We build low-energy swing door operators and need a replaceable drive module with its control, for new operators and for service exchange. The header, 24 V supply unit and door arms exist already and stay as they are.

1. Volume: 3,000 a year.
2. Door: leaves up to 79.4 kg and 914 mm wide, opening 80 to 180 degrees. One module must serve left and right hand doors.
3. Opens under power. Closes and latches by itself when power fails, at a controlled speed, and can always be pushed by hand.
4. Ratings: 24 V DC, 12 A peak; 93 W drive power; 50 N m at the output spindle.
5. Low-energy rules (ANSI/BHMA A156.19): a stalled leaf pushes with 67 N at most, and a moving one carries 1.69 J at most.
6. Space in the header: 520 mm long, 160 mm deep, 120 mm high, cables included.
7. Mounting: four M6 bolts on 150 x 70 mm in the rear wall, tightened from the front.
8. Arm: 60 serrations on a cone 19.8 mm across at its large end, 11.5 mm long, taper 1 in 5, held by an M10 screw.
9. Mass: 8 kg at most, since one fitter lifts it overhead.
10. On site, with common tools and the module in place: latching force adjustable by at least 2 to 1, and the open angle to within a degree.
11. Field wiring: 24 plug-in poles at 5.08 mm, feeding 1 A to sensors and lock. An emergency stop contact must disconnect the drive.
12. Indoors, 0 to 45 C; 500,000 openings.
13. Factory cost: 380 euros, with tooling spread over five years.

We machine, grind, laser-cut, fold, weld and assemble in house. Regional suppliers offer forging, stamping, moulding, sintering, extrusion, spring coiling, all kinds of casting, heat treatment, plating and circuit boards.

# The design

## What the door asks of the spindle

The leaf's inertia is 79.4 x 0.914² / 3 = 22 kg m². At 1.69 J it may turn at only 22 deg/s, so 90 degrees take at least 4 s. Speed is therefore cheap and torque is not: the drive must open the leaf while it stores the energy that closes it.

Three cases size the parts:

- 50 N m at the spindle from the motor.
- The closing store at its heaviest setting, with the door fully open.
- A door pushed by hand without power, which turns everything backward.

## Closing without power, for either hand

| Choice | Taken | Rejected, and why |
|---|---|---|
| Energy store | Compression springs in front of the spindle | Torsion spring on the spindle: its torque is lowest at shut, where the door must latch |
| Link to spindle | Heart cam, roller and bell crank | Plain crank: 180 degrees of travel takes it from one dead centre to the other, so it has no torque to latch the door |
| Turning the drive | Bevel pair | Worm: high friction when driven backward. Upright motor: 214 mm of gearhead, motor and cap in a 120 mm header |
| Housing | Two die-cast halves | Milled from block: no die, but most of the metal is cut away on 6,000 halves a year |

The cam's long flank rises for 192 degrees and closes a door from 180. The short flank, 168 degrees, serves arms that turn 160 at most. Turning the module over changes its hand, so spindle ends and stop holes are alike on both faces.

Two nested springs give 120 N/mm. A nut on an M8 screw sets their preload from 8 to 22.5 mm, or 0.96 to 2.7 kN. The cam adds 16 mm of stroke, so the peak is 120 x 38.5 = 4.62 kN. The outer 7.5 mm wire then sees about 940 MPa, curvature included.

The mean closing torque is the stored energy over the angle:

- Heaviest: 3.66 kN x 16 mm / 3.35 rad = 17.5 N m.
- Lightest: 1.92 kN x 16 mm / 3.35 rad = 9.2 N m.

On top of the cam's steady rise, 12% of its lift is added within the first 36 degrees from shut, to give extra torque at the latch.

## The lever's heavy corner

The toes stand up to 48 mm from the pivot and the roller 30 mm, so the roller carries 4.62 x 48 / 30 = 7.4 kN. Its full-complement needle bearing is good for 27 kN static. Spring and cam forces add to 11.3 kN on the pivot, where two needle cups take 15 kN each. A 12 mm hardened pin passes this into both housing halves.

The cam sits midway between the two 6204 spindle bearings. Even if the gear force at the 73 N m peak lines up with the cam's, the lower one sees about 5.9 kN, plus 0.3 kN from the tilt of the helical thrust, against about 6.5 kN static. The arm's pull must still be added before release, and the current limit lowered if the sum goes over.

## One driven axis, 158.7 to 1

The motor is a bought 63 mm DC type: 93 W, 0.3 N m at 3,000 rpm. Two planetary stages of 6:1 lead to bevels of 14 and 24 teeth, then helicals of 14 and 36.

| At the spindle | Value |
|---|---|
| Needed | 50 N m, which is 0.44 N m at the motor with 72% efficiency |
| Rated | 0.3 x 158.7 x 0.72 = 34 N m |
| Peak at the 10 A limit | 0.64 x 158.7 x 0.72 = 73 N m |
| Top speed | 113 deg/s, held far lower by the control |

So 50 N m is a short-time load. Holding the door open takes about 17.5 / 158.7 = 0.11 N m, which the motor can give continuously.

At 50 N m the helical wheel carries 1.8 kN on teeth of module 1.5, 9.5 mm wide: 126 N/mm² before the form factor. The bevels carry about 920 N on teeth some 6.6 mm wide. Both pairs are case-hardened. The planets see only 150 N per mesh, which lets the 18,000 a year be sintered rather than hobbed. The bevel teeth are straight, because they can be milled in house; a shim behind the pinion sets their mesh.

## Keeping 4.6 kN of spring safe

The screw's tip bears in a cup in the end plate, so only the short piece between nut and tip is compressed in use. A point load between the plate's two screws gives 4.62 kN x 52 / 4 = 60 N m. On 32 mm of width and 5 mm of thickness that is 450 MPa. S355 would yield, so the plate is toughened 42CrMo4. Fatigue at the edge of the boss hole, from 2.7 to 4.62 kN and 8.5 mm off the screws' line, is still to be calculated; a thicker plate is the remedy.

A retainer under the screw head holds the springs wound outside the housing. Screw, springs, seat and nut go in as one cartridge, and the plate's screws draw it only the last 1.5 mm. With the door shut, loosening them in service releases no more than that. With it fully open the retainer catches the springs only after 16 + 1.5 = 17.5 mm. Screws 25 mm long would come out after 16 mm, so these are 30 mm long and hold for 21. Their holes lie 26 mm from the split: at 28 mm they would leave only half a millimetre of wall to the bolt channels, and here they leave 1.5 mm.

## Stops that can be trimmed

The stop lever moves on the serration in steps of 6 degrees. The round post it meets is drilled 1.5 mm off centre. With the contact force passing 27 mm from the spindle's axis, turning the post shifts the angle by about 3 degrees each way, which bridges one step. The door frame is the shut stop.

The lever's screw and the post's have 16 mm hexagon heads, for a flat spanner from the front. Above them a 120 mm header leaves 12 mm at most, and the 6 mm key of a button head would need about 30. To change its step the lever rises 3.5 mm, since its teeth reach 0.35 mm deep on a cone that narrows by 0.1 mm a side per millimetre. Its screw stays in, with 9 of its 12.5 mm of thread. The post is turned by hand.

## Materials and processes

| Pieces | Material | Process, and what it asks |
|---|---|---|
| Housing halves | A380 | Die-cast, walls mostly 2.5 to 3.5 mm, 1 degree draft outside; seats and faces milled |
| Motor flange | A356 | Gravity die-cast, turned |
| Spindle | 42CrMo4 | Turned, serrated, toughened, ground |
| Wheel, countershaft, suns | 16MnCr5 | Hobbed, case-hardened |
| Cam, bevels | 16MnCr5 | Milled, case-hardened |
| Planets, stop lever | Sintered steel | Pressed to shape, straight outer sides |
| Ring gear | 42CrMo4 | Turned tube, broached through |
| Lever plates, end plate | 42CrMo4 | Laser-cut, heat-treated |
| Spring seat, nut, carriers | C45 | Turned |
| Motor cap; cable clip | PC-ABS V0; PA6-GF30 | Moulded |
| Control rail | 6063-T6 | Extruded, sawn, drilled |
| Covers | DX51D | Cut and folded |

Bearings, springs' screw, keys, circlips, motor, encoder and connectors are bought.

## Control and cables

The boards stand on a rail in front of the motor. The stop contact feeds a relay that takes the motor off its bridge and puts it on the brake, which also governs unpowered closing. The encoder cable, 5 mm thick, loops round the free end of the control. Two 1 mm² leads run to the drive board. A grommet and a tie hold all three at the motor's cap. No cable crosses a moving joint.

## Building and servicing it

Countershaft, spindle and lever drop into the lower half, then the upper half closes them in. The spring cartridge and end plate follow. The gearhead is built aside and screwed into mesh as a unit, then the motor. The control goes on next, with four screws from the front, and comes off the same way.

## Check against the brief

| Need | Verdict |
|---|---|
| 80 to 180 degrees, both hands | Met; 180 needs the cam's long flank |
| Closing, latching, pushing by hand | To be tested. Motor drag is estimated at 5 to 6.5 N m, which leaves little of the lightest 9.2, and less near 36 degrees, where it dips to 7.9. If a leaf sticks there, the stop collar must raise the lowest preload; a 79 kg leaf wants the heaviest setting |
| 50 N m, 93 W, 24 V, 12 A peak | Met, 50 N m for short times, part of which winds the springs; the motor's limit of 10 A and 1.3 A for the logic make 11.3 A. Near shut the heaviest springs take 30 of the peak 73 N m and leave the arm 43: if the buyer, still to be asked, wants 50 there, top preload or ratio must change |
| 67 N, 1.69 J | To be tested. Full peak torque could exceed 67 N with some arms, so the control must limit current |
| Space | Met: 438 x 119 x 108 mm with the motor's plug; about 464 long and 136 deep with the cable loop |
| Mounting | Met: four 6.6 mm holes on 150 x 70 mm, reached from the front along channels |
| Arm | Cone made to the given sizes; fit to be tested on an arm |
| 8 kg | Met on an estimate of 7.0 kg; to be weighed |
| Latching force 2 to 1 | Met in preload, 2.8 to 1, by a 13 mm spanner |
| Open angle | Met: 6 degree steps plus the eccentric cover the range, and a flat 16 mm spanner turns both screws from the front with the module in place |
| 24 poles | Met: 6 + 3 + 2 + 6 + 7, at 5.08 mm |
| 1 A to field devices | Missed at 45 C: the resettable fuse is sure of only 0.88 A there. It must give way to one of its series that holds over 1 / 0.88 = 1.14 times as much, enough for 1 A in the warmer air under the covers, whose heat is to be measured; the tracks must bear its higher trip current |
| Emergency stop | Relay provided; to be tested |
| 0 to 45 C, 500,000 openings | To be tested, once a wire grade is chosen that bears the springs' swing from 550 to 940 MPa |
| 3,000 a year | Met in the choice of processes: five years take 30,000 castings, and an aluminium die usually lasts 100,000. Hours on our own machines aren't yet summed |
| Cost | Not costed, so the 380 euros stay open until parts, labour and tooling are added up. Die-cast halves, sintered planets, straight bevels and a catalogue motor serve it |

Known weak spots: the open stop has no buffer, so a flung door depends on the electrical brake. The fitting instructions must therefore demand at each door, if the buyer agrees, a rubber-buffered floor or wall stop that meets a flung leaf first, less than a degree before the open stop, so that the open angle stays as trimmed. Straight bevels will be louder than spiral ones. The motor driver's pin numbers and limit settings must be checked against its data sheet before boards are ordered.

## Fuse still to change

The model that follows doesn't have the larger fuse yet. It must be settled before the boards are ordered.

design.py (build123d, millimetres) builds the pieces and their assembly, and ends with product, the parts list, where each made piece names the folder of its shop programs. Its other words: bodies: what moves as one, the first standing still; joins: how the copies of a body hold; joints: a tree, each at 0 in the pose drawn; holds_by: the pair that keeps a setting, or hand, or load; stops: copies that meet at the end of a range; couples: gears, screws, belts and cables; followers: pushed along until they touch; springs: their two ends; cables: drawn only; order: each copy with the way it comes from, and how far; show: about six seconds of the product at work; stands: false if it is held, hung or bolted down; mounted: what a wall, door or bench holds; planet: wheels on a carrier; part_of: the larger machine; seat: steadied by a rider; yearly: how many are made in a year; spec: the ratings, loads, sizes and flows of such a product; drives: what moves each axis; tools: tool points with their payload. Part 1 of 3:

FILE: design.py
"""Drive module of a low-energy swing door operator: gearmotor, spring gearbox and control."""

import math
from functools import cache

from build123d import *


# The spindle stands at x = y = 0; heights count from the split of the housing.
# ---- housing
WALL, DRAFT, CORE_DRAFT, RIB_DRAFT, BOSS_DRAFT = 3.5, 1, 2, 5, 0.6
FACE_X, END_X, FRONT_Y, REAR_Y, PAD_Y = -112, 77.5, -53.5, 45, 46
NOSE_X, NOSE_END_X, NOSE_Y, NOSE_R = 49, 70, -51, 19.5
TOP, DECK, DECK_T, CHANNEL_FLOOR, LUG_TOP = 39, 33, 2.5, 27, 42
STEP_X, STEP_Y, SLOPE_Y, SLOPE_Z = -94, 42, -29, 31.5  # the motor end is narrower, and its roof falls to the rear
RIM_Y, RIB_Y, RIB_W, RING_R = -49.5, 38, 4.5, 28
RIB_FOOT = (-66, -50)
PLATEAU = [(-20, 5), (-39, 14), (-43, 22), (-60, 40), (26, 40), (22, 30), (20, 10)]
LUGS = [(-95, -51, -95, -65), (28, 78, 48, 78)]  # each lug from and to, then its pad from and to
MOUNT_X, MOUNT_Z, MOUNT_D = (-81, 69), 35, 6.6  # four M6 bolts, 150 x 70
CHANNEL_W, CHANNEL_MOUTH = 9, 22
SPRING_Y, BULGE_R, SPRING_ROOM = -44, 23, 20.3
WINDOW_X, WINDOW_H, ADJUSTER_HOLE = (21, 37), 6, 15.4  # the head of the adjusting screw passes this hole
SLOT, SLOT_Y, SLOT_Z = (5, 31, 10), -48, -21  # width, length and depth of the slot under the bulge, in front of the wheel
PIVOT, PIVOT_BOSS_R, PIVOT_MOUTH = (49, 2), 13, 11
PIVOT_FACE, PIVOT_WAIST, PIVOT_ROOM = 12.5, 9.5, 0.5  # the pin stands on the waist of the lower bore, with room under that of the upper
STOP_AT, STOP_TAP, STOP_DRILL = (-25, 28), 14, 16.5
CASE_SCREWS = [(-60, -19.5, 27, True), (-59, 33.5, 27, True), (69.5, 27, 22, True), (-81, -17, 24, False), (4, 37.5, 27, True)]  # x, y, depth of the head, drilled through; the heads lie below
CASE_TAP, CASE_DRILL, CASE_BORE = 15, 18, 9.5
DOWELS, DOWEL_D, DOWEL_DEPTH = [(-40, -19), (71.5, 12)], 4, 9
PLATEAU_CORES, WEBS = [(-48, -35), (-15, -3), (11, 21)], [(-62.8, -55.2, 34, 43), (0.2, 7.8, 37, 44), (68, 76, 23.2, 30.8)]
CORE_PINS = [((55, 38), 36), ((-89.5, 37.5), 29), ((-20.5, 19.5), 35), ((-37.5, 29.7), 36), ((55, 13.5), 33)]  # place and depth; they hollow the junctions
GREASE_AT, GREASE_TAP, GREASE_DRILL, GREASE_BOSS = (-103, -44), 11, 14, 8  # a screw shuts the grease hole
GUIDE_X, GUIDE_Y, GUIDE_H = -87.5, (-23.5, -19.5), 2.3  # the rib that guides the spring nut
PLATE_SCREW, PLATE_TAP, PLATE_DRILL, PLATE_LUG_END = (-35.5, 26), 22, 24, -86  # the screws still hold when the retainer catches the springs of an open door
FLANGE_TAP, FLANGE_DRILL, LUG_W, LUG_END = 12, 15, (9, 8), -93
STOCK = 0.5  # on the machined faces of the castings
SEAT_Z, LIP_Z, LIP_D, COUNTER_FLOOR, BOSS_FACE = 23, 37, 43, 31, 23.2  # bearing seats
SPINDLE_BEARING, COUNTER_BEARING, INPUT_BEARING = (20, 47, 14), (10, 26, 8), (15, 35, 11)  # 6204, 6000, 6202
PRESS, SLIP, GRIND = 0.03, 0.03, 0.15  # interference and play on the diameter; grinding stock a side
LIGHT, JOURNAL, UNDER = 0.012, 0.01, 0.02  # a light press; k5 under a bearing; N7 round a pin, a needle cup or a large outer ring
SPINDLE_SHIM, PINION_SHIM = (20, 28, 0.5), (15, 21, 0.5)  # DIN 988, picked to set the end play and the mesh of the bevel pair

# ---- gears, 36 x 24/14 x 36/14 = 158.7 to 1
PRESSURE = 20
MODULE, HELIX, WHEEL_TEETH, PINION_TEETH, SHIFT, BACKLASH = 1.5, 15, 36, 14, 0.25, 0.08
GEAR_Z, WHEEL_W, PINION_W, WHEEL_EASE = -22.5, 9.5, 10, 1.5  # the wheel's upper rim is eased where the spring passes
BEVEL_MODULE, CROWN_TEETH, BEVEL_TEETH, BEVEL_BACKLASH = 2, 24, 14, 0.1
BEVEL_ADDENDUM, BEVEL_DEDENDUM = 0.8, 1.1  # in modules
SMALL_MODULE, SUN_TEETH, PLANET_TEETH, RING_TEETH, SUN_SHIFT, SMALL_BACKLASH = 0.7, 12, 24, 60, 0.3, 0.05
PLANETS, PLANET_W, PLANET_PIN, SUN_L, SUN_BORE, RING_TIP = 3, 12, 5, 17.5, 4, 20.35
SUN_SPIGOT, SPLINE_BORE, SPLINE_MOUTH = 9.2, 7.5, 9.5  # the sun's teeth run on, topped, as a spline in the input carrier
MOTOR_Y = 12
CENTRES = MODULE * (WHEEL_TEETH + PINION_TEETH) / 2 / math.cos(math.radians(HELIX))
COUNTER = (-math.sqrt(CENTRES**2 - MOTOR_Y**2), MOTOR_Y)
ORBIT = SMALL_MODULE * (SUN_TEETH + PLANET_TEETH) / 2
STAGE = 1 + RING_TEETH / SUN_TEETH
RATIO = STAGE**2 * CROWN_TEETH / BEVEL_TEETH * WHEEL_TEETH / PINION_TEETH

# ---- spindle and countershaft
TIP, BODY_D, CAM_SEAT, WHEEL_SEAT, END_TAP, END_DRILL = 48.5, 26, 21, 20.5, 18, 22  # cam and wheel are pressed on, and the key times them
SERRATIONS, SERRATION_D, SERRATION_TAPER, SERRATION_LAND = 60, 19.8, 1 / 5, 0.3  # the end screw draws the arm tight on this cone; 6 degree steps, 90 degree teeth, half of a tip in degrees
BIG_KEY, BIG_KEY_Z = (6, 28, 3.5, 2.8), -8  # DIN 6885: width, length, depth in the shaft and in the hub
CROWN_KEY, SMALL_KEY = (5, 25, 3, 2.3), (5, 12, 3, 2.3)
WHEEL_HUB, COUNTER_D, KEY_SEAT, CROWN_HUB, CROWN_Z, CROWN_BACK, CENTRE_D = 33, 18, 14, 25, (-6, 20), 19, 3
SLEEVE_D, RELIEF_D = 20, 14.7  # between the bearings of the bevel pinion
SHAFT_GROOVE, BORE_GROOVE = (13.4, 1.1), (37, 1.6)  # DIN 471 14 and DIN 472 35
KEY_ANGLE, LEVER_ANGLE = -139, -43  # from +x, with the door shut

# ---- cam, roller lever and closing spring
CAM_W, CAM_LOW, CAM_HIGH, CAM_TIP = 15, 13.5, 23.5, 8  # the rise is eased off over the degrees of the tip
CAM_FLANKS = {1: 192, -1: 168}  # the long flank closes a door from 180 degrees, and turning the module over changes its hand; the short one serves arms that turn 160 at most
LATCH_SHARE, LATCH_ANGLE, CAM_FADE = 0.12, 36, 0.3  # this share of the lift comes within so many degrees, so that the door latches; the rest fades as the spring's force grows
CAM_STATIONS = (0, 7, 15, 25, LATCH_ANGLE, 55, 78, 105, 135)
ROLLER_D, ROLLER_W, ROLLER_ARM, PIN_D, PIVOT_PIN_L = 28, 16.2, 30, 12, 60
PLATE_T, PLATE_GAP, PLATE_R, EYE_R, HUB_D, HUB_STEP = 4, 16.6, 17, 10, 28, 25
PIVOT_NEEDLE, ROLLER_NEEDLE, NEEDLE_D = (12, 18, 12), (15, 21, 16), 2  # HN1212 and HN1516, full complement, on h6 pins
TOE, TOE_R, TOE_ARC, WAIST, HEEL = (21, -43.5), 16, (168, 208), (5.8, -30), 15.5  # the spring arm and its rounded end, from the pivot
SPRING_X, SPRING_D, SPRING_L, PRELOAD, STEP_L = -97.5, 38, 146.5, 13, 8  # the inner spring stands on the steps that centre the outer
OUTER_SPRING, INNER_SPRING = (SPRING_D, 7.5, 12, SPRING_L), (21.5, 4, 19, SPRING_L - 2 * STEP_L)  # outside, wire, active coils, fitted length; 120 N/mm together, and 940 MPa at most in each
SEAT_T, NUT_T, STEP_D, SPIGOT_D, SEAT_L, NUT_L, THRUST_NOSE, NUT_THREAD = 3.5, 7, 22.4, 13, 56, 40, 27, 8  # the long spigots keep the springs straight
GUIDE_GRIP, GUIDE_DRILL = 7, 8  # the pin that keeps the nut from turning
ADJUSTER_D, ADJUSTER_PITCH, ADJUSTER_X, ADJUSTER_L, ADJUSTER_THREAD = 8, 1.25, 77.5, 190, 32  # DIN 931, its thread lengthened to DIN 962
ADJUST = (-5, 9.5)  # 0.96 to 2.7 kN of preload: 11 to 30 N m at the latch, and 9 to 17 N m from 60 to 140 degrees
CUP_D, CUP_H, RETAINER_D, RETAINER_NECK, RETAINER_LAND, RETAINER_LIFT = 20, 2, 12, 10.5, (65, 66.3, 69.5), 1.5  # the lever lifts the seat so far off the retainer
COLLAR_D, COLLAR_L, CROSS_PIN = 14, 6, (2.5, 12)  # the nut lands on this collar at the lightest setting
END_T, END_REAR_Y, BOSS_D, BOSS_H = 5, -19, 16, 4

# ---- stops and clip
STOP_HUB, STOP_HUB_H, STOP_D, STOP_T, STOP_REACH, STOP_ROOT_W, STOP_TIP_W = 27, 3.5, 35, 7.5, 36, 22, 16
STOP_Z = 41.5  # where the cone takes the lever: its hub stays clear of the bearing, its top proud of the spindle
WASHER_D, WASHER_T, STOP_HOLE = 31, 3, 10.5
POST_D, POST_H, POST_OFFSET, POST_ANGLE = 26, 12, 1.5, 45
CLIP_X, CLIP_W, CLIP_T = 14, 19, 1.6

# ---- gearhead and motor, placed by x
FLANGE_W, FLANGE_T, FLANGE_PITCH, PILOT_D, CARTRIDGE_D, CARTRIDGE_X = 60, 6, 45, 45, 42, -65
FLANGE_SCREWS = [MOTOR_Y + side * FLANGE_PITCH / 2 for side in (-1, 1)]
NECK_OD, COLLAR_X, SPIGOT_L, REAR_BEARING_X = 52, -128, 9, -115
MOTOR_X, ADAPTER_T, THRUST_T, RADIAL_X, RADIAL_SINK = -185, 9.5, 0.5, (-133, -180), 0.4
CARRIER_D, CARRIER_T, CARRIER_HUB, OUTPUT_X, END_PLAY = 37, (7.7, 5), 21, -145, 0.25
MOTOR_D, MOTOR_L, SHIELD_T, MOTOR_PILOT, MOTOR_PCD, MOTOR_SHAFT = 63, 100, 7.5, 22, 34, 8
CAP_D, CAP_L, CAP_END_D, CAP_END_L, CAP_WALL, CAP_WELL, GROMMET_D = 65, 35, 52, 6, 2, 16.5, 12
TIE_BUNDLE, TIE_W = 7.8, 2.5
DUCT_W, DUCT_R, DUCT_L, DUCT_ANGLE = 14, 35.5, 26, 45

# ---- control
RAIL_X, RAIL_Y, RAIL_H, RAIL_D, RAIL_WEB, RAIL_FLANGE = (-345, -121.5), -23, 82, 16, 3, 2
LAND_T, LAND_Y = 3.5, -34  # the lower flange is thicker where it is tapped
BRACKET_WING, BRACKET_LEG, BRACKET_T, BRACKET_H = 40, 25, 4, 76  # bright sharp-cornered angle, DIN 59370
RAIL_SCREWS = [(x, z) for x in (-142.5, -130) for z in (34.5, -34.5)]  # they hold the control to its bracket from the front, through the logic board
PRESS_SPACER_D, PRESS_SPACER_HOLE = 6, 4.2
BOARD_T, BOARD_HOLE, LOGIC_STAND, DRIVE_STAND = 1.6, 3.2, 12, 20
LOGIC_X, LOGIC_H = (-313, -126), 77
LOGIC_HOLES = [(-308, 34.5), (-308, -34.5), (-225, -34.5), (-225, 20)]
SPACER_L = 18  # stands in the last of these holes and backs the lip of the cover
DRIVE_OUTLINE = [(-342, -35), (-232, -35), (-232, 12), (-314, 12), (-314, 28.5), (-342, 28.5)]
DRIVE_HOLES, STAND_HOLE = [(-337.5, -30.5), (-326, 14), (-236.5, -30.5), (-236.5, 7.5)], 6  # the last two stand through the logic board
SHEET_T, SHEET_R = 1, 1
COVER_T, COVER_R = 1.5, 1.5  # the long cover is stiff enough for the tumbler that breaks its edges
COVER_X, COVER_Y, COVER_TOP, COVER_KNEE, COVER_FOOT, COVER_BACK = (-343, -152), -70, 16, -27, -55, -26
LIP_X, LIP_Y, LIP_TOP, COVER_SCREWS, COVER_SCREW_Y = -297, -55, 25, (-325, -175), -30.5
HOOD_X, HOOD_Y, HOOD_TOP, HOOD_SCREW, SWITCH_AT, HOOD_SLOT = (-343, -313.5), -57.5, 30.5, (-329, 34.5), (-325, 24), (16, 4.5)
PITCH, POLES, TERMINAL_X, TERMINAL_Z, TERMINAL_GAP = 5.08, (6, 3, 2, 6, 7), -275.5, 32, 1  # pluggable terminal blocks
HEADER_H, PLUG_H, PLUG_W = 8, 14, 10.5
PARTS = {"Sensor terminal": (-138, 19), "Bus socket": (-137.5, 2.5), "Option socket": (-148.5, -4), "Mode socket": (-131, -24), "Lock socket": (-129.5, 7.5), "Capacitor": (-144.5, -22),
         "Button": (-135.5, 28), "Lamp": (-147, 28.5), "Option switch": (-282.5, 33), "Panel socket": (-292.8, 30), "Encoder socket": (-302, 25), "Link": (-236.5, -11.5),
         "Supply socket": (-337, -20), "Motor socket": (-337, -6)}  # x and z on the boards

HOME = Pos(0, 0, TIP)
UP, DOWN = (Align.CENTER, Align.CENTER, Align.MIN), (Align.CENTER, Align.CENTER, Align.MAX)


def tan(degrees):
    return math.tan(math.radians(degrees))


def polar(r, degrees, about=(0, 0)):
    return about[0] + r * math.cos(math.radians(degrees)), about[1] + r * math.sin(math.radians(degrees))


def bearing_of(point, about=(0, 0)):
    return math.degrees(math.atan2(point[1] - about[1], point[0] - about[0]))


def corners(points):
    """A closed outline through (x, y) or (x, y, radius), as lines (a, b) and arcs (a, middle, b)."""
    turns = []
    for before, here, after in zip(points[-1:] + points[:-1], points, points[1:] + points[:1]):
        p = Vector(*here[:2])
        if len(here) == 2 or not here[2]:
            turns.append([p])
            continue
        u, v = (Vector(*before[:2]) - p).normalized(), (Vector(*after[:2]) - p).normalized()
        half = math.radians(u.get_angle(v)) / 2
        turns.append([p + u * (here[2] / math.tan(half)), p + (u + v).normalized() * (here[2] / math.sin(half) - here[2]), p + v * (here[2] / math.tan(half))])
    runs = [run for this, following in zip(turns, turns[1:] + turns[:1]) for run in (this, [this[-1], following[0]]) if (run[0] - run[-1]).length > 1e-6]
    return [tuple((p.X, p.Y) for p in run) for run in runs]


def drawn(runs, plane=Plane.XY):
    """The face inside a closed chain of lines and arcs."""
    edges = [Edge.make_line(*run) if len(run) == 2 else Edge.make_three_point_arc(*run) for run in runs]
    face = Face(Wire(edges))
    return plane * (face if face.normal_at().Z > 0 else -face)


def outline(points, plane=Plane.XY):
    return drawn(corners(points), plane)


def oblong(x0, x1, y0, y1, r=0):
    return [(x0, y0, r), (x1, y0, r), (x1, y1, r), (x0, y1, r)]


def stepped(*steps):
    """The contour (radius, z) of a turned piece from its corners (diameter, z) or (diameter, z, chamfer)."""
    points = []
    for before, here, after in zip(steps[-1:] + steps[:-1], steps, steps[1:] + steps[:1]):
        p = Vector(here[0] / 2, here[1])
        points += [p + (Vector(q[0] / 2, q[1]) - p).normalized() * here[2] for q in (before, after)] if len(here) == 3 else [p]
    return [(p.X, p.Y) for p in points]


def section(contour):
    return outline(contour, Plane.XZ)


def drilled(d, depth, tap=0, tap_depth=0, point=140):
    """A blind hole down from z = 0, with its drill point and its thread."""
    mouth = [(tap, 0), (tap, -tap_depth), (d, -tap_depth)] if tap else [(d, 0)]
    return Solid.revolve(section(stepped((0, 0), *mouth, (d, -depth), (0, -depth - d / 2 / tan(point / 2)))), 360, Axis.Z)


def sunk(head, d, depth):
    """A countersunk hole down from z = 0, open above."""
    return Solid.revolve(section(stepped((0, 1), (head + 2, 1), (d, (d - head) / 2), (d, -depth), (0, -depth))), 360, Axis.Z)


def radial(z, r, count=4):
    return [Rot(0, 0, 360 * k / count) * Location(Plane((r, 0, z), z_dir=(1, 0, 0))) for k in range(count)]


def keyway(key, seat, z):
    """The closed keyway of a shaft along z, on its +x side."""
    width, length, depth, _ = key
    return Solid.extrude(outline(oblong(-length / 2, length / 2, -width / 2, width / 2, width / 2), Plane((seat / 2 - depth, 0, z), x_dir=(0, 0, 1), z_dir=(1, 0, 0))), (depth + 1, 0, 0))


def keyed_bore(key, bore, z0, z1):
    return Solid.extrude(outline(oblong(0, bore / 2 + key[3], -key[0] / 2, key[0] / 2), Plane.XY.offset(z0)), (0, 0, z1 - z0))


def involute(module, teeth, shift=0, backlash=0, helix=0, pressure=PRESSURE, tip=None, root=None):
    """The lines and arcs round an involute gear that has a tooth on +x."""
    pitch = module * teeth / 2 / math.cos(math.radians(helix))
    angle = math.atan(tan(pressure) / math.cos(math.radians(helix)))
    base = pitch * math.cos(angle)
    tip, root = tip or pitch + module * (1 + shift), root or pitch - module * (1.25 - shift)
    half = (math.pi / 2 + 2 * shift * tan(pressure)) / teeth - backlash / 2 / pitch + math.tan(angle) - angle
    flank = lambda r: math.degrees(half - math.tan(roll := math.acos(min(base / r, 1))) + roll)
    foot = max(root, base)
    knee = foot + 0.4 * (tip - foot)
    runs = []
    for k in range(teeth):
        at = lambda r, side: polar(r, 360 * k / teeth + side * flank(r))
        rise, fall = [[(at(root, s), at(foot, s))] * (foot > root) + [(at(foot, s), at(knee, s), at(tip, s))] for s in (-1, 1)]
        runs += [*rise, (at(tip, -1), at(tip, 0), at(tip, 1)), *(run[::-1] for run in fall[::-1])]
        runs.append((at(root, 1), polar(root, 360 * (k + 0.5) / teeth), polar(root, 360 * (k + 1) / teeth - flank(root))))
    return runs


def lead(teeth):
    return math.pi * MODULE * teeth / math.sin(math.radians(HELIX))


def helical(teeth, shift, width, hand):
    face = drawn(involute(MODULE, teeth, shift, BACKLASH, HELIX), Plane.XY.offset(GEAR_Z))
    return Solid.extrude_linear_with_rotation(face, (0, 0, GEAR_Z), (0, 0, width), hand * 360 * width / lead(teeth))


# ---------------------------------------------------------------- housing
CASE_OUTLINE = [(FACE_X - 1.2, FRONT_Y, 1), (NOSE_X, FRONT_Y, 40), (NOSE_END_X, NOSE_Y, 3), (73, -3, 3), (76, 0, 3), (END_X, REAR_Y, 2), (STEP_X, REAR_Y, 2), (STEP_X - 3, STEP_Y, 2), (FACE_X - 1.2, STEP_Y, 1)]
ROOM_OUTLINE = [(FACE_X + WALL, FRONT_Y + WALL, 4), (NOSE_X, FRONT_Y + WALL, 40), (NOSE_END_X - WALL, NOSE_Y + WALL, 4), (69.5, -1, 5), (72.5, 2, 5), (END_X - 4, REAR_Y - WALL, 4),
                (STEP_X + 4, REAR_Y - WALL, 4), (STEP_X, STEP_Y - WALL, 4), (FACE_X + WALL, STEP_Y - WALL, 4)]
WINDOW = [(WINDOW_X[0] - 0.3, -1), (WINDOW_X[1] + 0.3, -1), (WINDOW_X[1], WINDOW_H / 2, 1), (WINDOW_X[0], WINDOW_H / 2, 1)]  # shows the spring


def pocket(points, z0, z1, draft, r):
    """A drafted prism from z0 toward z1, its far edges rounded."""
    with BuildPart() as prism:
        extrude(outline(points, Plane.XY.offset(z0)) if z1 > z0 else -outline(points, Plane.XY.offset(z0)), abs(z1 - z0), taper=draft)
        fillet(prism.faces().sort_by(Axis.Z)[-1 if z1 > z0 else 0].edges(), r)
    return prism.part


def post(at, r, z0, z1, draft=CORE_DRAFT):
    """A round boss or core: radius r at z0, wider toward z1 by its draft."""
    return Pos(*at) * Solid.revolve(section([(0, z0), (r, z0), (r + abs(z1 - z0) * tan(draft), z1), (0, z1)]), 360, Axis.Z)


def deck_recesses():
    """What is sunk between the ribs and bosses of a housing face."""
    with BuildSketch(Plane.XY.offset(TOP)) as deck:
        Polygon((MOUNT_X[0], RIM_Y), (END_X + 12, RIM_Y), (END_X + 12, RIB_Y), (MOUNT_X[0], RIB_Y), align=None)
        Circle(RING_R, mode=Mode.SUBTRACT)
        Polygon(*PLATEAU[::-1], align=None, mode=Mode.SUBTRACT)
        with Locations(PIVOT):
            Circle(PIVOT_BOSS_R, mode=Mode.SUBTRACT)
            with Locations((6, 0)):
                Rectangle(RIB_W, RIB_Y, align=(Align.CENTER, Align.MIN), mode=Mode.SUBTRACT)
        for foot, width, start in ((RIB_FOOT, RIB_W, (0, 2)), (PIVOT, 3 * RIB_W, (0, 0))):
            with Locations(Location(start, bearing_of(foot, start))):
                Rectangle(math.dist(start, foot) + 6, width, align=(Align.MIN, Align.CENTER), mode=Mode.SUBTRACT)
        fillet(deck.vertices(), 2.2)
    with BuildPart() as recesses:
        for face in deck.sketch.faces():
            extrude(face if face.normal_at().Z < 0 else -face, TOP - DECK, taper=RIB_DRAFT)
        fillet(recesses.edges().group_by(Axis.Z)[0], 1.2)
        extrude(outline(oblong(FACE_X - 20, END_X + 30, FRONT_Y - 20, REAR_Y + 20), Plane.XY.offset(TOP)), 5)
        fillet([edge for wire in recesses.faces().filter_by(Plane.XY).filter_by_position(Axis.Z, TOP - 0.1, TOP + 0.1).sort_by(SortBy.AREA)[-1].inner_wires() for edge in wire.edges()], 1)
    return recesses.part


def along_x(x, y=0, z=0, way=1):
    """Stands a piece's z axis along +x or -x, its own x upward."""
    return Location(Plane((x, y, z), x_dir=(0, 0, 1), z_dir=(way, 0, 0)))


def from_front(x, z, y=0):
    """Stands a piece's z axis toward the front, its own y upward."""
    return Location(Plane((x, y, z), x_dir=(1, 0, 0), z_dir=(0, -1, 0)))


def turned(contour):
    return Solid.revolve(section(contour), 360, Axis.Z)


def guide_slot(x0, x1):
    """Half of the way for the pin of the spring nut."""
    return Solid.extrude(outline([(SPRING_Y, -1), (GUIDE_Y[1] + 0.2, -1), (GUIDE_Y[1], GUIDE_H, 0.3), (SPRING_Y, GUIDE_H)], Plane.YZ.offset(x0)), (x1 - x0, 0, 0))


def housing_room():
    """The hollow of a housing half, less its bosses."""
    low, high = CHANNEL_FLOOR - DECK_T, DECK - DECK_T
    front, rear = FRONT_Y + WALL + 1.5, REAR_Y - WALL - 1.5
    lugs = [(PLATE_SCREW[0], PLATE_SCREW[1] - 5.5, LUG_W[0] / 2), *((y, FLANGE_PITCH / 2 - 4.5, LUG_W[1] / 2) for y in FLANGE_SCREWS)]
    starts, ends = [front, *(y + half for y, _, half in lugs)], [y - half for y, _, half in lugs]
    bays = [*zip(starts, ends, (TOP - 5, TOP - 4, SLOPE_Z - 2)), (starts[2], MOTOR_Y - 8, SLOPE_Z + 1.2)]
    barrel = [(FACE_X - 3, 0), (FACE_X - 3, SPRING_ROOM), (NOSE_X, SPRING_ROOM), (NOSE_END_X - 4.5, NOSE_R - 3, 1.5), (NOSE_END_X - 3.2, ADJUSTER_HOLE / 2), (END_X, ADJUSTER_HOLE / 2), (END_X, 0)]
    with BuildPart() as room:
        add([pocket(ROOM_OUTLINE, 0, low, CORE_DRAFT, 2),
             pocket(oblong(MOUNT_X[0] + 10, MOUNT_X[1] - 13, front, rear, 4), low - 3, high, 4, 2),
             *(pocket(oblong(x0, x1, 30.5, rear - 1, 3), high - 3, TOP - WALL, 4, 1.5) for x0, x1 in PLATEAU_CORES),
             *(pocket(oblong(FACE_X + WALL + 0.9, LUG_END, y0, y1, 2), low - 3, roof, CORE_DRAFT, 1) for y0, y1, roof in bays)])
        add([*(post((x, y), 4.5, -1, TOP, BOSS_DRAFT) for x, y, _, _ in CASE_SCREWS), *(post(at, DOWEL_D, -1, TOP, BOSS_DRAFT) for at in DOWELS),
             post((0, 0), RING_R - 1, BOSS_FACE, TOP, 4), post(PIVOT, PIN_D / 2 + 4, PIVOT_FACE - STOCK, TOP, 3)], mode=Mode.SUBTRACT)
        add([*(post((x, y), 7.5, seat - 3, TOP, 4) for x, y, seat, _ in CASE_SCREWS), post(COUNTER, COUNTER_BEARING[1] / 2 + WALL, BOSS_FACE, TOP, 4)], mode=Mode.SUBTRACT)
        add([post(STOP_AT, 8, BOSS_FACE + 0.5, TOP, 4), post(STOP_AT, 5.5, TOP - STOP_DRILL - 3, TOP, 4),
             *(pocket(oblong(x0, x1, y0, y1, 1.5), low + 2, -1, CORE_DRAFT, 0.3) for x0, x1, y0, y1 in WEBS),
             *(pocket(oblong(FACE_X - 3, end, y - half + 0.2, y + half - 0.2, 3), low + 1, z, CORE_DRAFT, 1.5)
               for (y, z, half), end in zip(lugs, (PLATE_LUG_END, LUG_END + 0.5, LUG_END + 0.5)))], mode=Mode.SUBTRACT)
        add([pocket(oblong(FACE_X - 3, GUIDE_X, *GUIDE_Y, 1.4), TOP, GUIDE_H, BOSS_DRAFT, 0.3), post(GREASE_AT, 6, TOP - GREASE_BOSS, TOP, 4)], mode=Mode.SUBTRACT)
        add([*(post(place, 1.5, depth, BOSS_FACE - 1, 2.5) for place, depth in CORE_PINS), post(GREASE_AT, 2.7, TOP - DECK_T, TOP - GREASE_BOSS - 1, 4), guide_slot(FACE_X - 3, GUIDE_X)])
        revolve(outline(barrel, Plane((0, SPRING_Y, 0))), Axis((0, SPRING_Y, 0), (1, 0, 0)), 180)
    return room.part


@cache
def housing_casting():
    """An upper half as it leaves the die, without the stock on its split face."""
    slope = [(SLOPE_Y, TOP, 20), (REAR_Y + 2, SLOPE_Z - 0.5), (REAR_Y + 2, TOP + 5), (SLOPE_Y - 5, TOP + 5), (SLOPE_Y - 5, TOP + 0.1)]
    channels = [[(x - CHANNEL_MOUTH / 2 - 0.5, TOP + 1), (x - CHANNEL_W / 2, CHANNEL_FLOOR, 5), (x + CHANNEL_W / 2 + open_end, CHANNEL_FLOOR, 5), (x + CHANNEL_MOUTH / 2 + 0.5 + open_end, TOP + 1)]
                for x, open_end in zip(MOUNT_X, (0, 20))]  # a key reaches the mounting bolts along them
    bulge = [(FACE_X - STOCK, 0), (FACE_X - 2 * STOCK, -BULGE_R), (NOSE_X, -BULGE_R, 40), (NOSE_END_X - 0.8, -NOSE_R, 4), (NOSE_END_X - 0.8, 0)]
    seat_core = stepped((0, BOSS_FACE - 1), (SPINDLE_BEARING[1] - 1, BOSS_FACE - 1), (SPINDLE_BEARING[1] - 2.6, LIP_Z - STOCK), (LIP_D, LIP_Z - STOCK), (LIP_D, LIP_Z + 0.8), (LIP_D + 3, TOP + 0.1), (0, TOP + 0.1))
    counter_core = stepped((0, BOSS_FACE - 1), (COUNTER_BEARING[1] - 1, BOSS_FACE - 1), (COUNTER_BEARING[1] - 2.2, COUNTER_FLOOR - STOCK), (20, COUNTER_FLOOR - STOCK), (19, COUNTER_FLOOR + 0.35), (0, COUNTER_FLOOR + 0.35))
    pivot_core = stepped((0, PIVOT_FACE - 1), (PIN_D - 1, PIVOT_FACE - 1), (PIVOT_WAIST, PIVOT_PIN_L / 2 + PIVOT_ROOM + 0.5), (PIVOT_MOUTH, TOP + 0.1), (0, TOP + 0.1))
    with BuildPart() as half:
        add(pocket(CASE_OUTLINE, 0, TOP, DRAFT, 0.3))
        add(deck_recesses(), mode=Mode.SUBTRACT)
        add([Solid.extrude(outline(slope, Plane.YZ.offset(MOUNT_X[0])), (FACE_X - MOUNT_X[0] - 5, 0, 0)),
             *(Solid.extrude(outline(groove, Plane.XZ.offset(-RIB_Y - 2)), (0, FRONT_Y - RIB_Y - 5, 0)) for groove in channels)], mode=Mode.SUBTRACT)
        add([*(pocket(oblong(x0, min(x1, END_X - 1), RIB_Y + 0.3, REAR_Y - 0.8, 2), CHANNEL_FLOOR - 1, LUG_TOP, CORE_DRAFT, 1) for x0, x1, _, _ in LUGS),
             *(pocket(oblong(x0 - 1, x1, REAR_Y - 4.5, PAD_Y + 1.2, 2), 0, LUG_TOP, DRAFT, 1) for _, _, x0, x1 in LUGS),
             Solid.revolve(outline(bulge, Plane((0, SPRING_Y, 0))), 80, Axis((0, SPRING_Y, 0), (-1, 0, 0)))])
        add(housing_room(), mode=Mode.SUBTRACT)
        add([Solid.extrude(outline(WINDOW, Plane.XZ.offset(-SPRING_Y)), (0, -BULGE_R - 1, 0)),
             Solid.make_cylinder(PILOT_D / 2 - STOCK, 10, Plane(along_x(FACE_X - 2, MOTOR_Y))),
             turned(seat_core), Pos(*COUNTER) * turned(counter_core), Pos(*PIVOT) * turned(pivot_core), post(STOP_AT, 3.2, TOP - STOP_TAP, TOP + 1, 3)], mode=Mode.SUBTRACT)
    return half.part


def screw_cores(lower):
    """The cored mouths of the screw holes: counterbores below, short leads above."""
    return [post((x, y), CASE_BORE / 2, seat, LUG_TOP + 1, 4) if lower else post((x, y), 2.5, seat, TOP, 6) for x, y, seat, through in CASE_SCREWS if lower or through]


@cache
def housing_machined():
    """What both halves have in common: faces, bearing seats with their lead-ins, and the holes at the ends."""
    seat = lambda d, z: turned(stepped((0, BOSS_FACE - 0.1), (d + 1, BOSS_FACE - 0.1), (d, BOSS_FACE + 0.4), (d, z + 0.05), (0, z + 0.05)))
    with BuildPart() as half:
        add(housing_casting())
        add([Solid.make_box(5, 200, 100, Plane((FACE_X - 5, -100, -10))), Solid.make_box(300, 5, 100, Plane((-150, PAD_Y, -10))),
             seat(SPINDLE_BEARING[1] - UNDER, LIP_Z), Pos(*COUNTER) * seat(COUNTER_BEARING[1] - LIGHT, COUNTER_FLOOR), post(PIVOT, PLATE_R - 4, PIVOT_FACE, PIVOT_FACE - 1)], mode=Mode.SUBTRACT)
        add([Pos(*STOP_AT, TOP) * drilled(8.5, STOP_DRILL, 10, STOP_TAP),
             *(Solid.make_cylinder(MOUNT_D / 2, PAD_Y - RIB_Y + 1, Plane((x, PAD_Y, MOUNT_Z), z_dir=(0, -1, 0))) for x in MOUNT_X),
             Solid.make_cylinder(PILOT_D / 2, 8, Plane(along_x(FACE_X, MOTOR_Y))),
             along_x(FACE_X, *PLATE_SCREW, -1) * drilled(5, PLATE_DRILL, 6, PLATE_TAP),
             *(along_x(FACE_X, y, FLANGE_PITCH / 2, -1) * drilled(4.2, FLANGE_DRILL, 5, FLANGE_TAP) for y in FLANGE_SCREWS)], mode=Mode.SUBTRACT)
    return half.part


def on_split(x, y):
    return Location(Plane((x, y, 0), z_dir=(0, 0, -1)))


def pivot_bore(d, floor):
    return Pos(*PIVOT) * turned(stepped((0, PIVOT_FACE - 0.1), (d + 1, PIVOT_FACE - 0.1), (d, PIVOT_FACE + 0.4), (d, floor), (0, floor)))


def make_upper_housing():
    with BuildPart() as half:
        add(housing_machined())
        add([*screw_cores(lower=False), pivot_bore(PIN_D + JOURNAL, PIVOT_PIN_L / 2 + PIVOT_ROOM), Pos(*GREASE_AT, TOP) * drilled(6.8, GREASE_DRILL, 8, GREASE_TAP),
             *(on_split(*at) * drilled(DOWEL_D + SLIP, DOWEL_DEPTH) for at in DOWELS),
             *(on_split(x, y) * drilled(4.2, seat + 1 if through else CASE_DRILL, 5, CASE_TAP) for x, y, seat, through in CASE_SCREWS)], mode=Mode.SUBTRACT)
    return half.part


def make_lower_housing():
    with BuildPart() as half:
        add(housing_machined())
        add([*screw_cores(lower=True), pivot_bore(PIN_D - PRESS, PIVOT_PIN_L / 2), *(on_split(*at) * drilled(DOWEL_D - UNDER, DOWEL_DEPTH) for at in DOWELS),
             *(post((x, y), 5.5 / 2, -1, seat + 1, 0) for x, y, seat, _ in CASE_SCREWS)], mode=Mode.SUBTRACT)
        mirror(about=Plane.XY, mode=Mode.REPLACE)
        with BuildSketch(Plane(from_front(0, SLOT_Z, SLOT_Y))):
            SlotOverall(SLOT[1], SLOT[0])
        extrude(amount=SLOT[2], mode=Mode.SUBTRACT)
    return half.part


# ---------------------------------------------------------------- spindle and gear train
def back(x):
    """How far x lies behind the apex of the bevel pair."""
    return COUNTER[0] - x


WHEEL_D = MODULE * (WHEEL_TEETH / math.cos(math.radians(HELIX)) + 2 - 2 * SHIFT)
PINION_D = MODULE * (PINION_TEETH / math.cos(math.radians(HELIX)) + 2 + 2 * SHIFT)
COUNTER_SEAT = COUNTER_FLOOR - COUNTER_BEARING[2]
CROWN_KEY_Z, OUTPUT_KEY_X = sum(CROWN_Z) / 2, -135.5
OUTPUT_HUB_X, SLEEVE_X = REAR_BEARING_X - INPUT_BEARING[2], CARTRIDGE_X - INPUT_BEARING[2]
PINION_SHOULDER, RELIEF = back(CARTRIDGE_X) - PINION_SHIM[2], (back(SLEEVE_X) + 3, back(REAR_BEARING_X) - 3)


def cone_d(z):
    return SERRATION_D - SERRATION_TAPER * (abs(z) - LIP_Z)


def spindle_contour(grind=0):
    journal, wheel, cam = (d + 2 * grind for d in (SPINDLE_BEARING[0] + JOURNAL, WHEEL_SEAT + PRESS, CAM_SEAT + UNDER))
    end = lambda s: [(journal, s * LIP_Z), (SERRATION_D, s * LIP_Z), (cone_d(TIP), s * TIP, 0.6), (0, s * TIP)]
    return stepped(*end(-1)[::-1], (journal, GEAR_Z), (wheel, GEAR_Z + 0.8), (wheel, -CAM_W / 2), (cam, 0.8 - CAM_W / 2), (cam, CAM_W / 2), (BODY_D, CAM_W / 2), (BODY_D, SEAT_Z, 0.3), (journal, SEAT_Z), *end(1))


def serration(z, tip=SERRATION_LAND, root=SERRATION_LAND):
    """The section of the cone at a height; a hub has the same flanks, with other lands."""
    turns = (tip, 180 / SERRATIONS - root)
    corner = lambda k, turn: polar(cone_d(z) / 2 * (1 - math.radians(abs(turn) - SERRATION_LAND)), 360 * k / SERRATIONS + turn)
    return outline([corner(k, turn) for k in range(SERRATIONS) for turn in (-turns[1], -turns[0], *turns)])


def make_spindle():
    with BuildPart() as end:
        loft([Pos(0, 0, z) * serration(z) for z in (LIP_Z, TIP)], ruled=True)
        revolve(section(stepped((cone_d(TIP) - 1.4, TIP + 0.1), (cone_d(TIP) + 1, TIP - 1.1), (cone_d(TIP) + 1, TIP + 0.1))), mode=Mode.SUBTRACT)
    with BuildPart() as spindle:
        revolve(section(spindle_contour()))
        Cylinder(BODY_D, 2 * LIP_Z, mode=Mode.INTERSECT)
        add([end.part, Rot(180, 0, 0) * end.part])
        add([keyway(BIG_KEY, CAM_SEAT, BIG_KEY_Z), *(Rot(turn, 0, 0) * Pos(0, 0, TIP) * drilled(8.5, END_DRILL, 10, END_TAP) for turn in (0, 180))], mode=Mode.SUBTRACT)
    return spindle.part


def wheel_contour(over=0, grind=0):
    bore, rim, top = WHEEL_SEAT - 2 * grind, WHEEL_D + 2 * over, GEAR_Z + WHEEL_W
    step = -ROLLER_W / 2 - 0.5  # the roller passes over it
    return stepped((bore, GEAR_Z, 0.4 + grind), (rim, GEAR_Z), (rim, top, WHEEL_EASE + over), (WHEEL_HUB, top), (WHEEL_HUB, step, 0.3), (BODY_D, step), (BODY_D, -CAM_W / 2), (bore, -CAM_W / 2, 0.4 + grind))


def make_wheel():
    with BuildPart() as wheel:
        add(helical(WHEEL_TEETH, -SHIFT, WHEEL_W, 1))
        with Locations((0, 0, GEAR_Z)):
            Cylinder(WHEEL_HUB / 2 + 1, -GEAR_Z, align=UP)
        revolve(section(wheel_contour(over=0.5)), mode=Mode.INTERSECT)
        add(keyed_bore(BIG_KEY, CAM_SEAT, GEAR_Z, 0), mode=Mode.SUBTRACT)
    return wheel.part


def countershaft_contour(rim=PINION_D, grind=0):
    journal, seat, groove = COUNTER_BEARING[0] + JOURNAL + 2 * grind, KEY_SEAT + LIGHT + 2 * grind, CROWN_Z[1] + SHAFT_GROOVE[1]
    return stepped((0, -COUNTER_FLOOR), (journal, -COUNTER_FLOOR, 0.5 + grind), (journal, -COUNTER_SEAT), (KEY_SEAT, -COUNTER_SEAT), (KEY_SEAT, GEAR_Z), (rim, GEAR_Z), (rim, GEAR_Z + PINION_W),
                   (COUNTER_D, GEAR_Z + PINION_W), (COUNTER_D, CROWN_Z[0]), (seat, CROWN_Z[0]), (seat, CROWN_Z[1]), (SHAFT_GROOVE[0], CROWN_Z[1]), (SHAFT_GROOVE[0], groove), (seat, groove),
                   (seat, COUNTER_SEAT, 0.3 + grind), (journal, COUNTER_SEAT), (journal, COUNTER_FLOOR, 0.5 + grind), (0, COUNTER_FLOOR))


def make_countershaft():
    with BuildPart() as shaft:
        revolve(section(countershaft_contour(COUNTER_D + 0.4)))
        add(helical(PINION_TEETH, SHIFT, PINION_W, -1))
        add([keyway(CROWN_KEY, KEY_SEAT, CROWN_KEY_Z), *(Rot(turn, 0, 0) * Pos(0, 0, COUNTER_FLOOR) * drilled(CENTRE_D, 0.01, point=60) for turn in (0, 180))], mode=Mode.SUBTRACT)
    return shaft.part


CONE = BEVEL_MODULE * math.hypot(CROWN_TEETH, BEVEL_TEETH) / 2
CROWN_FRONT, CROWN_DISH, CROWN_DISH_Z, BEVEL_FRONT, BEVEL_NECK, PILOT_DEPTH = 9.6, 34, 12.6, 17.6, 20, 11


def pitch_cone(teeth):
    return math.asin(BEVEL_MODULE * teeth / 2 / CONE)


def on_heel(teeth, height):
    """Diameter and distance from the apex of a point on the back cone, so many modules above the pitch cone."""
    cone, h = pitch_cone(teeth), height * BEVEL_MODULE
    return 2 * (CONE * math.sin(cone) + h * math.cos(cone)), CONE * math.cos(cone) - h * math.sin(cone)


def bevel_flank(teeth, height):
    """A point of the spherical involute at the heel: across the gap from its middle, and above the pitch cone."""
    cone = pitch_cone(teeth)
    base, here = math.asin(math.sin(cone) * math.cos(math.radians(PRESSURE))), cone + math.atan(height * BEVEL_MODULE / CONE)
    unrolled = lambda a: math.acos(math.cos(a) / math.cos(base)) / math.sin(base) - math.acos(math.tan(base) / math.tan(a)) if a > base else 0
    half = math.pi / 2 / teeth + BEVEL_BACKLASH / (BEVEL_MODULE * teeth) + unrolled(here) - unrolled(cone)
    x, y, z = math.sin(here) * math.cos(half), math.sin(here) * math.sin(half), math.cos(here)
    reach = CONE / (x * math.sin(cone) + z * math.cos(cone))
    return reach * y, reach * (x * math.cos(cone) - z * math.sin(cone))


def bevel_gap(teeth):
    """The lines and arcs round a tooth gap at the heel; its floor is round."""
    foot, low, middle, top = (bevel_flank(teeth, height) for height in (-0.72, -0.36, 0.25, 1))
    flip = lambda p: (-p[0], p[1])
    return [(flip(foot), (0, -BEVEL_DEDENDUM * BEVEL_MODULE), foot), (foot, low), (low, middle, top), (top, flip(top)), (flip(top), flip(middle), flip(low)), (flip(low), flip(foot))]


def bevel_gaps(teeth):
    way = Vector(math.sin(pitch_cone(teeth)), 0, math.cos(pitch_cone(teeth)))
    at = lambda f: drawn([tuple((f * u, f * v) for u, v in run) for run in bevel_gap(teeth)], Plane(way * CONE * f, x_dir=(0, 1, 0), z_dir=-way)).outer_wire()
    gap = Solid.make_loft([at(0.62), at(1.1)], ruled=True)
    return [Rot(0, 0, 360 * k / teeth) * gap for k in range(teeth)]


def crown_contour(grind=0):
    tip, rim, bore = on_heel(CROWN_TEETH, BEVEL_ADDENDUM), on_heel(CROWN_TEETH, -1.4), KEY_SEAT - 2 * grind
    return stepped((bore, CROWN_Z[0], 0.4 + grind), (CROWN_HUB, CROWN_Z[0], 0.4), (CROWN_HUB, CROWN_FRONT), (tip[0] * CROWN_FRONT / tip[1], CROWN_FRONT), tip, rim, (rim[0], CROWN_BACK, 0.5),
                   (CROWN_HUB, CROWN_BACK), (CROWN_HUB, CROWN_Z[1], 0.3), (bore, CROWN_Z[1], 0.4 + grind))


def make_bevel_wheel():
    with BuildPart() as wheel:
        revolve(section(crown_contour()))
        revolve(section(stepped((CROWN_HUB, CROWN_FRONT), (CROWN_DISH, CROWN_FRONT), (CROWN_DISH, CROWN_DISH_Z), (CROWN_HUB, CROWN_DISH_Z))), mode=Mode.SUBTRACT)
        add([*bevel_gaps(CROWN_TEETH), keyed_bore(CROWN_KEY, KEY_SEAT, *CROWN_Z)], mode=Mode.SUBTRACT)
    return wheel.part


def bevel_pinion_contour(grind=0):
    tip, rim = on_heel(BEVEL_TEETH, BEVEL_ADDENDUM), on_heel(BEVEL_TEETH, -1.4)
    journal, seat, end = INPUT_BEARING[0] + JOURNAL + 2 * grind, KEY_SEAT + UNDER + 2 * grind, back(OUTPUT_X + END_PLAY)
    return stepped((0, BEVEL_FRONT), (tip[0] * BEVEL_FRONT / tip[1], BEVEL_FRONT), tip, rim, (BEVEL_NECK, rim[1]), (BEVEL_NECK, PINION_SHOULDER), (journal, PINION_SHOULDER),
                   (journal, RELIEF[0]), (RELIEF_D, RELIEF[0]), (RELIEF_D, RELIEF[1]), (journal, RELIEF[1]),
                   (journal, back(OUTPUT_HUB_X) - 1 - 2 * grind), (seat, back(OUTPUT_HUB_X) - 2 * grind), (seat, end, 0.5 + grind), (0, end))


def make_bevel_pinion():
    with BuildPart() as pinion:
        revolve(section(bevel_pinion_contour()))
        add([*bevel_gaps(BEVEL_TEETH), keyway(SMALL_KEY, KEY_SEAT, back(OUTPUT_KEY_X)), Pos(0, 0, back(OUTPUT_X + END_PLAY)) * drilled(SUN_BORE + 0.1, PILOT_DEPTH)], mode=Mode.SUBTRACT)
    return pinion.part


SLEEVE_L = SLEEVE_X - REAR_BEARING_X
SLEEVE_CONTOUR = stepped((INPUT_BEARING[0] + 0.1, 0, 0.3), (SLEEVE_D, 0, 0.3), (SLEEVE_D, SLEEVE_L, 0.3), (INPUT_BEARING[0] + 0.1, SLEEVE_L, 0.3))


def make_bearing_sleeve():  # the output carrier is pressed home through it and the inner rings, past the balls
    return revolved(SLEEVE_CONTOUR)


# ---------------------------------------------------------------- cam, lever and spring
def lever_angle(reach):
    """The way the roller arm points from the pivot when the roller's middle is that far from the spindle."""
    span = math.hypot(*PIVOT)
    return bearing_of((0, 0), PIVOT) % 360 - math.degrees(math.acos((span**2 + ROLLER_ARM**2 - reach**2) / (2 * span * ROLLER_ARM)))


ARM_ANGLE = lever_angle(CAM_LOW + ROLLER_D / 2)
SWING = ARM_ANGLE - lever_angle(CAM_HIGH + ROLLER_D / 2)
ROLLER_AT = polar(ROLLER_ARM, ARM_ANGLE, PIVOT)
SEAT_X, THRUST_X, CUP_DEPTH = SPRING_X + SPRING_L, PIVOT[0] + TOE[0] - TOE_R, FACE_X + CUP_H - ADJUSTER_X + ADJUSTER_L
COLLAR_AT = SPRING_X - NUT_T + ADJUST[0]
RETAINER_X, CROSS_PIN_X = THRUST_X + RETAINER_LIFT, COLLAR_AT + COLLAR_L / 2


def swing(turn):
    """How far the lever has swung: steadily, so that the spring closes the door from any angle, and faster near the latch."""
    flank, turn = CAM_FLANKS[1 if turn > 0 else -1], abs(turn)
    even = (turn - max(0, turn - flank + CAM_TIP) ** 2 / (2 * CAM_TIP)) / (flank - CAM_TIP / 2)
    return SWING * ((1 - LATCH_SHARE) * even * (1 + CAM_FADE * (1 - even)) + LATCH_SHARE * (1 - max(0, 1 - turn / LATCH_ANGLE) ** 2))


def stroke(turn):
    return TOE[0] - polar(math.hypot(*TOE), bearing_of(TOE) - swing(turn))[0]


def roller_path(turn):
    """The roller's middle as the cam sees it, with the spindle turned so far from shut."""
    x, y = polar(ROLLER_ARM, ARM_ANGLE - swing(turn), PIVOT)
    return Vector(*polar(math.hypot(x, y), bearing_of((x, y)) - turn - KEY_ANGLE))


def cam_outline():
    """A lopsided heart of arcs: it winds the spring whichever way the door swings."""
    def touch(turn, side):
        ahead = (roller_path(side * (turn + 0.001)) - roller_path(side * turn)).normalized() * side
        point = roller_path(side * turn) + Vector(ahead.Y, -ahead.X) * ROLLER_D / 2
        return point.X, point.Y

    def flank(side):
        turns = (*CAM_STATIONS, CAM_FLANKS[side] - CAM_TIP, CAM_FLANKS[side])
        return [(touch(a, side), touch((a + b) / 2, side), touch(b, side) if b < turns[-1] else tip) for a, b in zip(turns, turns[1:])]

    middle, tip = roller_path(0), polar(CAM_HIGH, bearing_of(tuple(roller_path(CAM_FLANKS[1]))))
    notch = middle + (Vector(*touch(0, 1)) + Vector(*touch(0, -1)) - middle * 2).normalized() * ROLLER_D / 2
    return [(touch(0, 1), (notch.X, notch.Y), touch(0, -1)), *flank(-1), *(run[::-1] for run in flank(1)[::-1])]


def make_cam():  # its track is polished after hardening, where a cam grinder would grind it
    with BuildPart() as cam:
        extrude(drawn(cam_outline()), CAM_W / 2, both=True)
        add([turned(stepped((0, -CAM_W / 2), (CAM_SEAT + 0.8, -CAM_W / 2), (CAM_SEAT, 0.4 - CAM_W / 2), (CAM_SEAT, CAM_W / 2 - 0.4), (CAM_SEAT + 0.8, CAM_W / 2), (0, CAM_W / 2))),
             keyed_bore(BIG_KEY, CAM_SEAT, -CAM_W, CAM_W)], mode=Mode.SUBTRACT)
    return cam.part


EYE = (ROLLER_AT[0] - PIVOT[0], ROLLER_AT[1] - PIVOT[1])
LEVER_HOLES = [((0, 0), HUB_STEP), (EYE, PIN_D)]


def lever_outline(stock=0):
    """A bell crank about its pivot: a tapered arm with the roller's eye, and an arm with a round toe."""
    flank = math.degrees(math.acos((PLATE_R - EYE_R) / ROLLER_ARM))
    eye, toe = lambda turn: polar(EYE_R, ARM_ANGLE + turn, EYE), lambda turn: polar(TOE_R + stock, turn, TOE)
    crotch = corners([eye(flank), (*polar(PLATE_R, ARM_ANGLE + flank), 12), (*WAIST, 6), toe(TOE_ARC[0])])
    heel = corners([toe(TOE_ARC[1]), (HEEL, toe(TOE_ARC[1])[1], 5), (PLATE_R, 0)])
    return [(polar(PLATE_R, ARM_ANGLE - flank), eye(-flank)), (eye(-flank), eye(0), eye(flank)), *crotch[:-1], (toe(TOE_ARC[0]), toe(sum(TOE_ARC) / 2), toe(TOE_ARC[1])), *heel[:-1],
            ((PLATE_R, 0), polar(PLATE_R, (ARM_ANGLE - flank) / 2), polar(PLATE_R, ARM_ANGLE - flank))]

def make_lever_plate():
    with BuildPart() as plate:
        extrude(drawn(lever_outline()), PLATE_T)
        for at, d in LEVER_HOLES:
            with Locations((*at, PLATE_T)):
                Hole(d / 2)
    return plate.part


LEVER_H = PLATE_GAP / 2 + PLATE_T
SEAT_BORE, SEAT_FACE, RETAINER_L = ADJUSTER_D + 0.2, SEAT_X - THRUST_X, ADJUSTER_X - RETAINER_X
SPRING_STEPS = [(SPRING_D, 0, 0.3), (STEP_D, 0), (STEP_D, STEP_L, 0.5), (SPIGOT_D, STEP_L)]
SEAT_CONTOUR = stepped((0, SEAT_FACE), (THRUST_NOSE, SEAT_FACE, 0.3), (THRUST_NOSE, -SEAT_T), (SPRING_D, -SEAT_T, 1), *SPRING_STEPS, (SPIGOT_D, SEAT_L, 1), (0, SEAT_L))
NUT_CONTOUR = stepped((0, -NUT_T), (SPRING_D, -NUT_T, 0.5), *SPRING_STEPS, (SPIGOT_D, NUT_L, 1), (0, NUT_L))
CUP_CONTOUR = stepped((0, -END_T - BOSS_H), (BOSS_D + PRESS, -END_T - BOSS_H, 1), (BOSS_D + PRESS, 0), (CUP_D, 0), (CUP_D, CUP_H, 0.5), (0, CUP_H))
LAND_D, SHOULDER_D, LAND = ADJUSTER_HOLE - 0.4, PLATE_GAP - 0.3, [x - RETAINER_X for x in RETAINER_LAND]  # the shoulder passes between the lever plates, but not through the nose
RETAINER_CONTOUR = stepped((ADJUSTER_D + 0.1, 0), (RETAINER_D, 0, 0.3), (RETAINER_D, LAND[0]), (SHOULDER_D, LAND[0], 0.3), (SHOULDER_D, LAND[1], 0.2), (LAND_D, LAND[1]),
                           (LAND_D, LAND[2], 0.8), (RETAINER_NECK, LAND[2]), (RETAINER_NECK, RETAINER_L), (ADJUSTER_D + 0.1, RETAINER_L, 0.3))
COLLAR_CONTOUR = stepped((ADJUSTER_D, 0), (COLLAR_D, 0), (COLLAR_D, COLLAR_L, 0.5), (ADJUSTER_D, COLLAR_L))


def hub_contour(grind=0):
    bore, step = PIVOT_NEEDLE[1] - UNDER - 2 * grind, HUB_STEP + UNDER + 2 * grind
    end = lambda s: [(HUB_D, s * PLATE_GAP / 2), (step, s * PLATE_GAP / 2), (step, s * LEVER_H, 0.4 + grind), (bore, s * LEVER_H, 0.4 + grind)]
    return stepped(*end(-1)[::-1], *end(1))


def roller_pin_contour(grind=0):
    race, step = ROLLER_NEEDLE[0] + 2 * grind, PIN_D + UNDER + 2 * grind
    end = lambda s: [(race, s * PLATE_GAP / 2, 0.3 + grind), (step, s * PLATE_GAP / 2), (step, s * LEVER_H, 0.4 + grind), (0, s * LEVER_H)]
    return stepped(*end(-1)[::-1], *end(1))


def roller_contour(grind=0):
    bore, rim, half = ROLLER_NEEDLE[1] - UNDER - 2 * grind, ROLLER_D - SLIP + 2 * grind, ROLLER_W / 2
    return stepped(*((d, z, 0.4 + grind) for d, z in ((bore, -half), (rim, -half), (rim, half), (bore, half))))


def revolved(contour):
    with BuildPart() as piece:
        revolve(section(contour))
    return piece.part


def make_lever_hub():
    return revolved(hub_contour())


def make_roller_pin():  # its shoulders set the gap between the plates
    return revolved(roller_pin_contour())


def make_roller():
    return revolved(roller_contour())


def make_spring_seat():  # slides on the adjusting screw, pushed by the toes of the lever
    with BuildPart() as seat:
        revolve(section(SEAT_CONTOUR))
        Hole(SEAT_BORE / 2)
    return seat.part


GUIDE_AT = radial(-NUT_T / 2, SPRING_D / 2)[3]


def make_spring_nut():  # travels on the adjusting screw; its pin runs between two ribs of the housing
    with BuildPart() as nut:
        revolve(section(NUT_CONTOUR))
        Hole(ADJUSTER_D / 2)
        add([Pos(0, 0, NUT_L) * drilled(ADJUSTER_D + 1, NUT_L + NUT_T - COLLAR_L - NUT_THREAD), post((0, 0), COLLAR_D / 2 + 0.5, -NUT_T, COLLAR_L - NUT_T, 0),
             GUIDE_AT * drilled(DOWEL_D - UNDER, GUIDE_DRILL, point=118)], mode=Mode.SUBTRACT)
    return nut.part


def make_retainer():  # holds the wound spring on its screw while they go in as one, then centres the screw in the nose
    return revolved(RETAINER_CONTOUR)


def make_stop_collar():  # screwed on the end of the adjusting screw and pinned
    with BuildPart() as collar:
        revolve(section(COLLAR_CONTOUR))
        with Locations((0, 0, COLLAR_L / 2)):
            Cylinder(CROSS_PIN[0] / 2, 2 * COLLAR_D, rotation=(0, 90, 0), mode=Mode.SUBTRACT)
    return collar.part


def make_thrust_cup():  # bears the tip of the adjusting screw
    with BuildPart() as cup:
        revolve(section(CUP_CONTOUR))
        with Locations((0, 0, CUP_H)):
            CounterSinkHole(SEAT_BORE / 2, SEAT_BORE / 2 + 0.8, CUP_DEPTH, 90)
    return cup.part


def make_spring(outside, wire, coils, length):  # the two are wound to opposite hands
    with BuildPart() as spring:
        Cylinder(outside / 2, length, align=UP)
        Cylinder(outside / 2 - wire, length, align=UP, mode=Mode.SUBTRACT)
    return spring.part


def end_plate_outline():
    """Seen from the motor: x runs to the front, y up."""
    front = -FRONT_Y - 0.5
    meet = math.sqrt(BULGE_R**2 - (front + SPRING_Y) ** 2)
    runs = corners([(front, meet), (front, TOP, 4), (-SLOPE_Y, TOP, 8), (-END_REAR_Y, TOP - 5, 3), (-END_REAR_Y, 5 - TOP, 3), (-SLOPE_Y, -TOP, 8), (front, -TOP, 4), (front, -meet)])
    return [*runs[:-1], ((front, -meet), (BULGE_R - SPRING_Y, 0), (front, meet))]


END_HOLES = [((-SPRING_Y, 0), BOSS_D), *(((-PLATE_SCREW[0], side * PLATE_SCREW[1]), 6.6) for side in (1, -1))]


def make_end_plate():
    with BuildPart() as plate:
        extrude(drawn(end_plate_outline()), END_T)
        for at, d in END_HOLES:
            with Locations((*at, END_T)):
                Hole(d / 2)
    return plate.part


# ---------------------------------------------------------------- stops and clip
def stop_lever_outline():
    root = (math.sqrt((STOP_D / 2) ** 2 - (STOP_ROOT_W / 2) ** 2), STOP_ROOT_W / 2)
    arm = corners([(root[0], -root[1]), (STOP_REACH, -STOP_TIP_W / 2, 2), (STOP_REACH, STOP_TIP_W / 2, 2), root])
    return [*arm[:-1], (root, (-STOP_D / 2, 0), (root[0], -root[1]))]


def stop_lever_bore():
    """It bears on the flanks of the serration only."""
    return Solid.make_loft([Pos(0, 0, z) * serration(STOP_Z + z, SERRATION_LAND / 2, 2 * SERRATION_LAND).outer_wire() for z in (-STOP_HUB_H, STOP_T)], ruled=True)


def stop_lever_face():
    flat = drawn(stop_lever_outline())
    return flat.fillet_2d(8, flat.vertices().group_by(Axis.X)[0])


def make_stop_lever():
    with BuildPart() as lever:
        extrude(stop_lever_face(), STOP_T)
        Cylinder(STOP_HUB / 2, STOP_HUB_H, align=DOWN)
        add(stop_lever_bore(), mode=Mode.SUBTRACT)
    return lever.part


WASHER_CONTOUR = stepped((STOP_HOLE, 0), (WASHER_D, 0, 0.3), (WASHER_D, WASHER_T, 1), (STOP_HOLE, WASHER_T))
POST_CONTOUR = stepped((0, 0), (POST_D, 0, 0.5), (POST_D, POST_H, 1), (0, POST_H))
POST_AT = polar(-POST_OFFSET, POST_ANGLE, STOP_AT)


def make_stop_washer():
    return revolved(WASHER_CONTOUR)
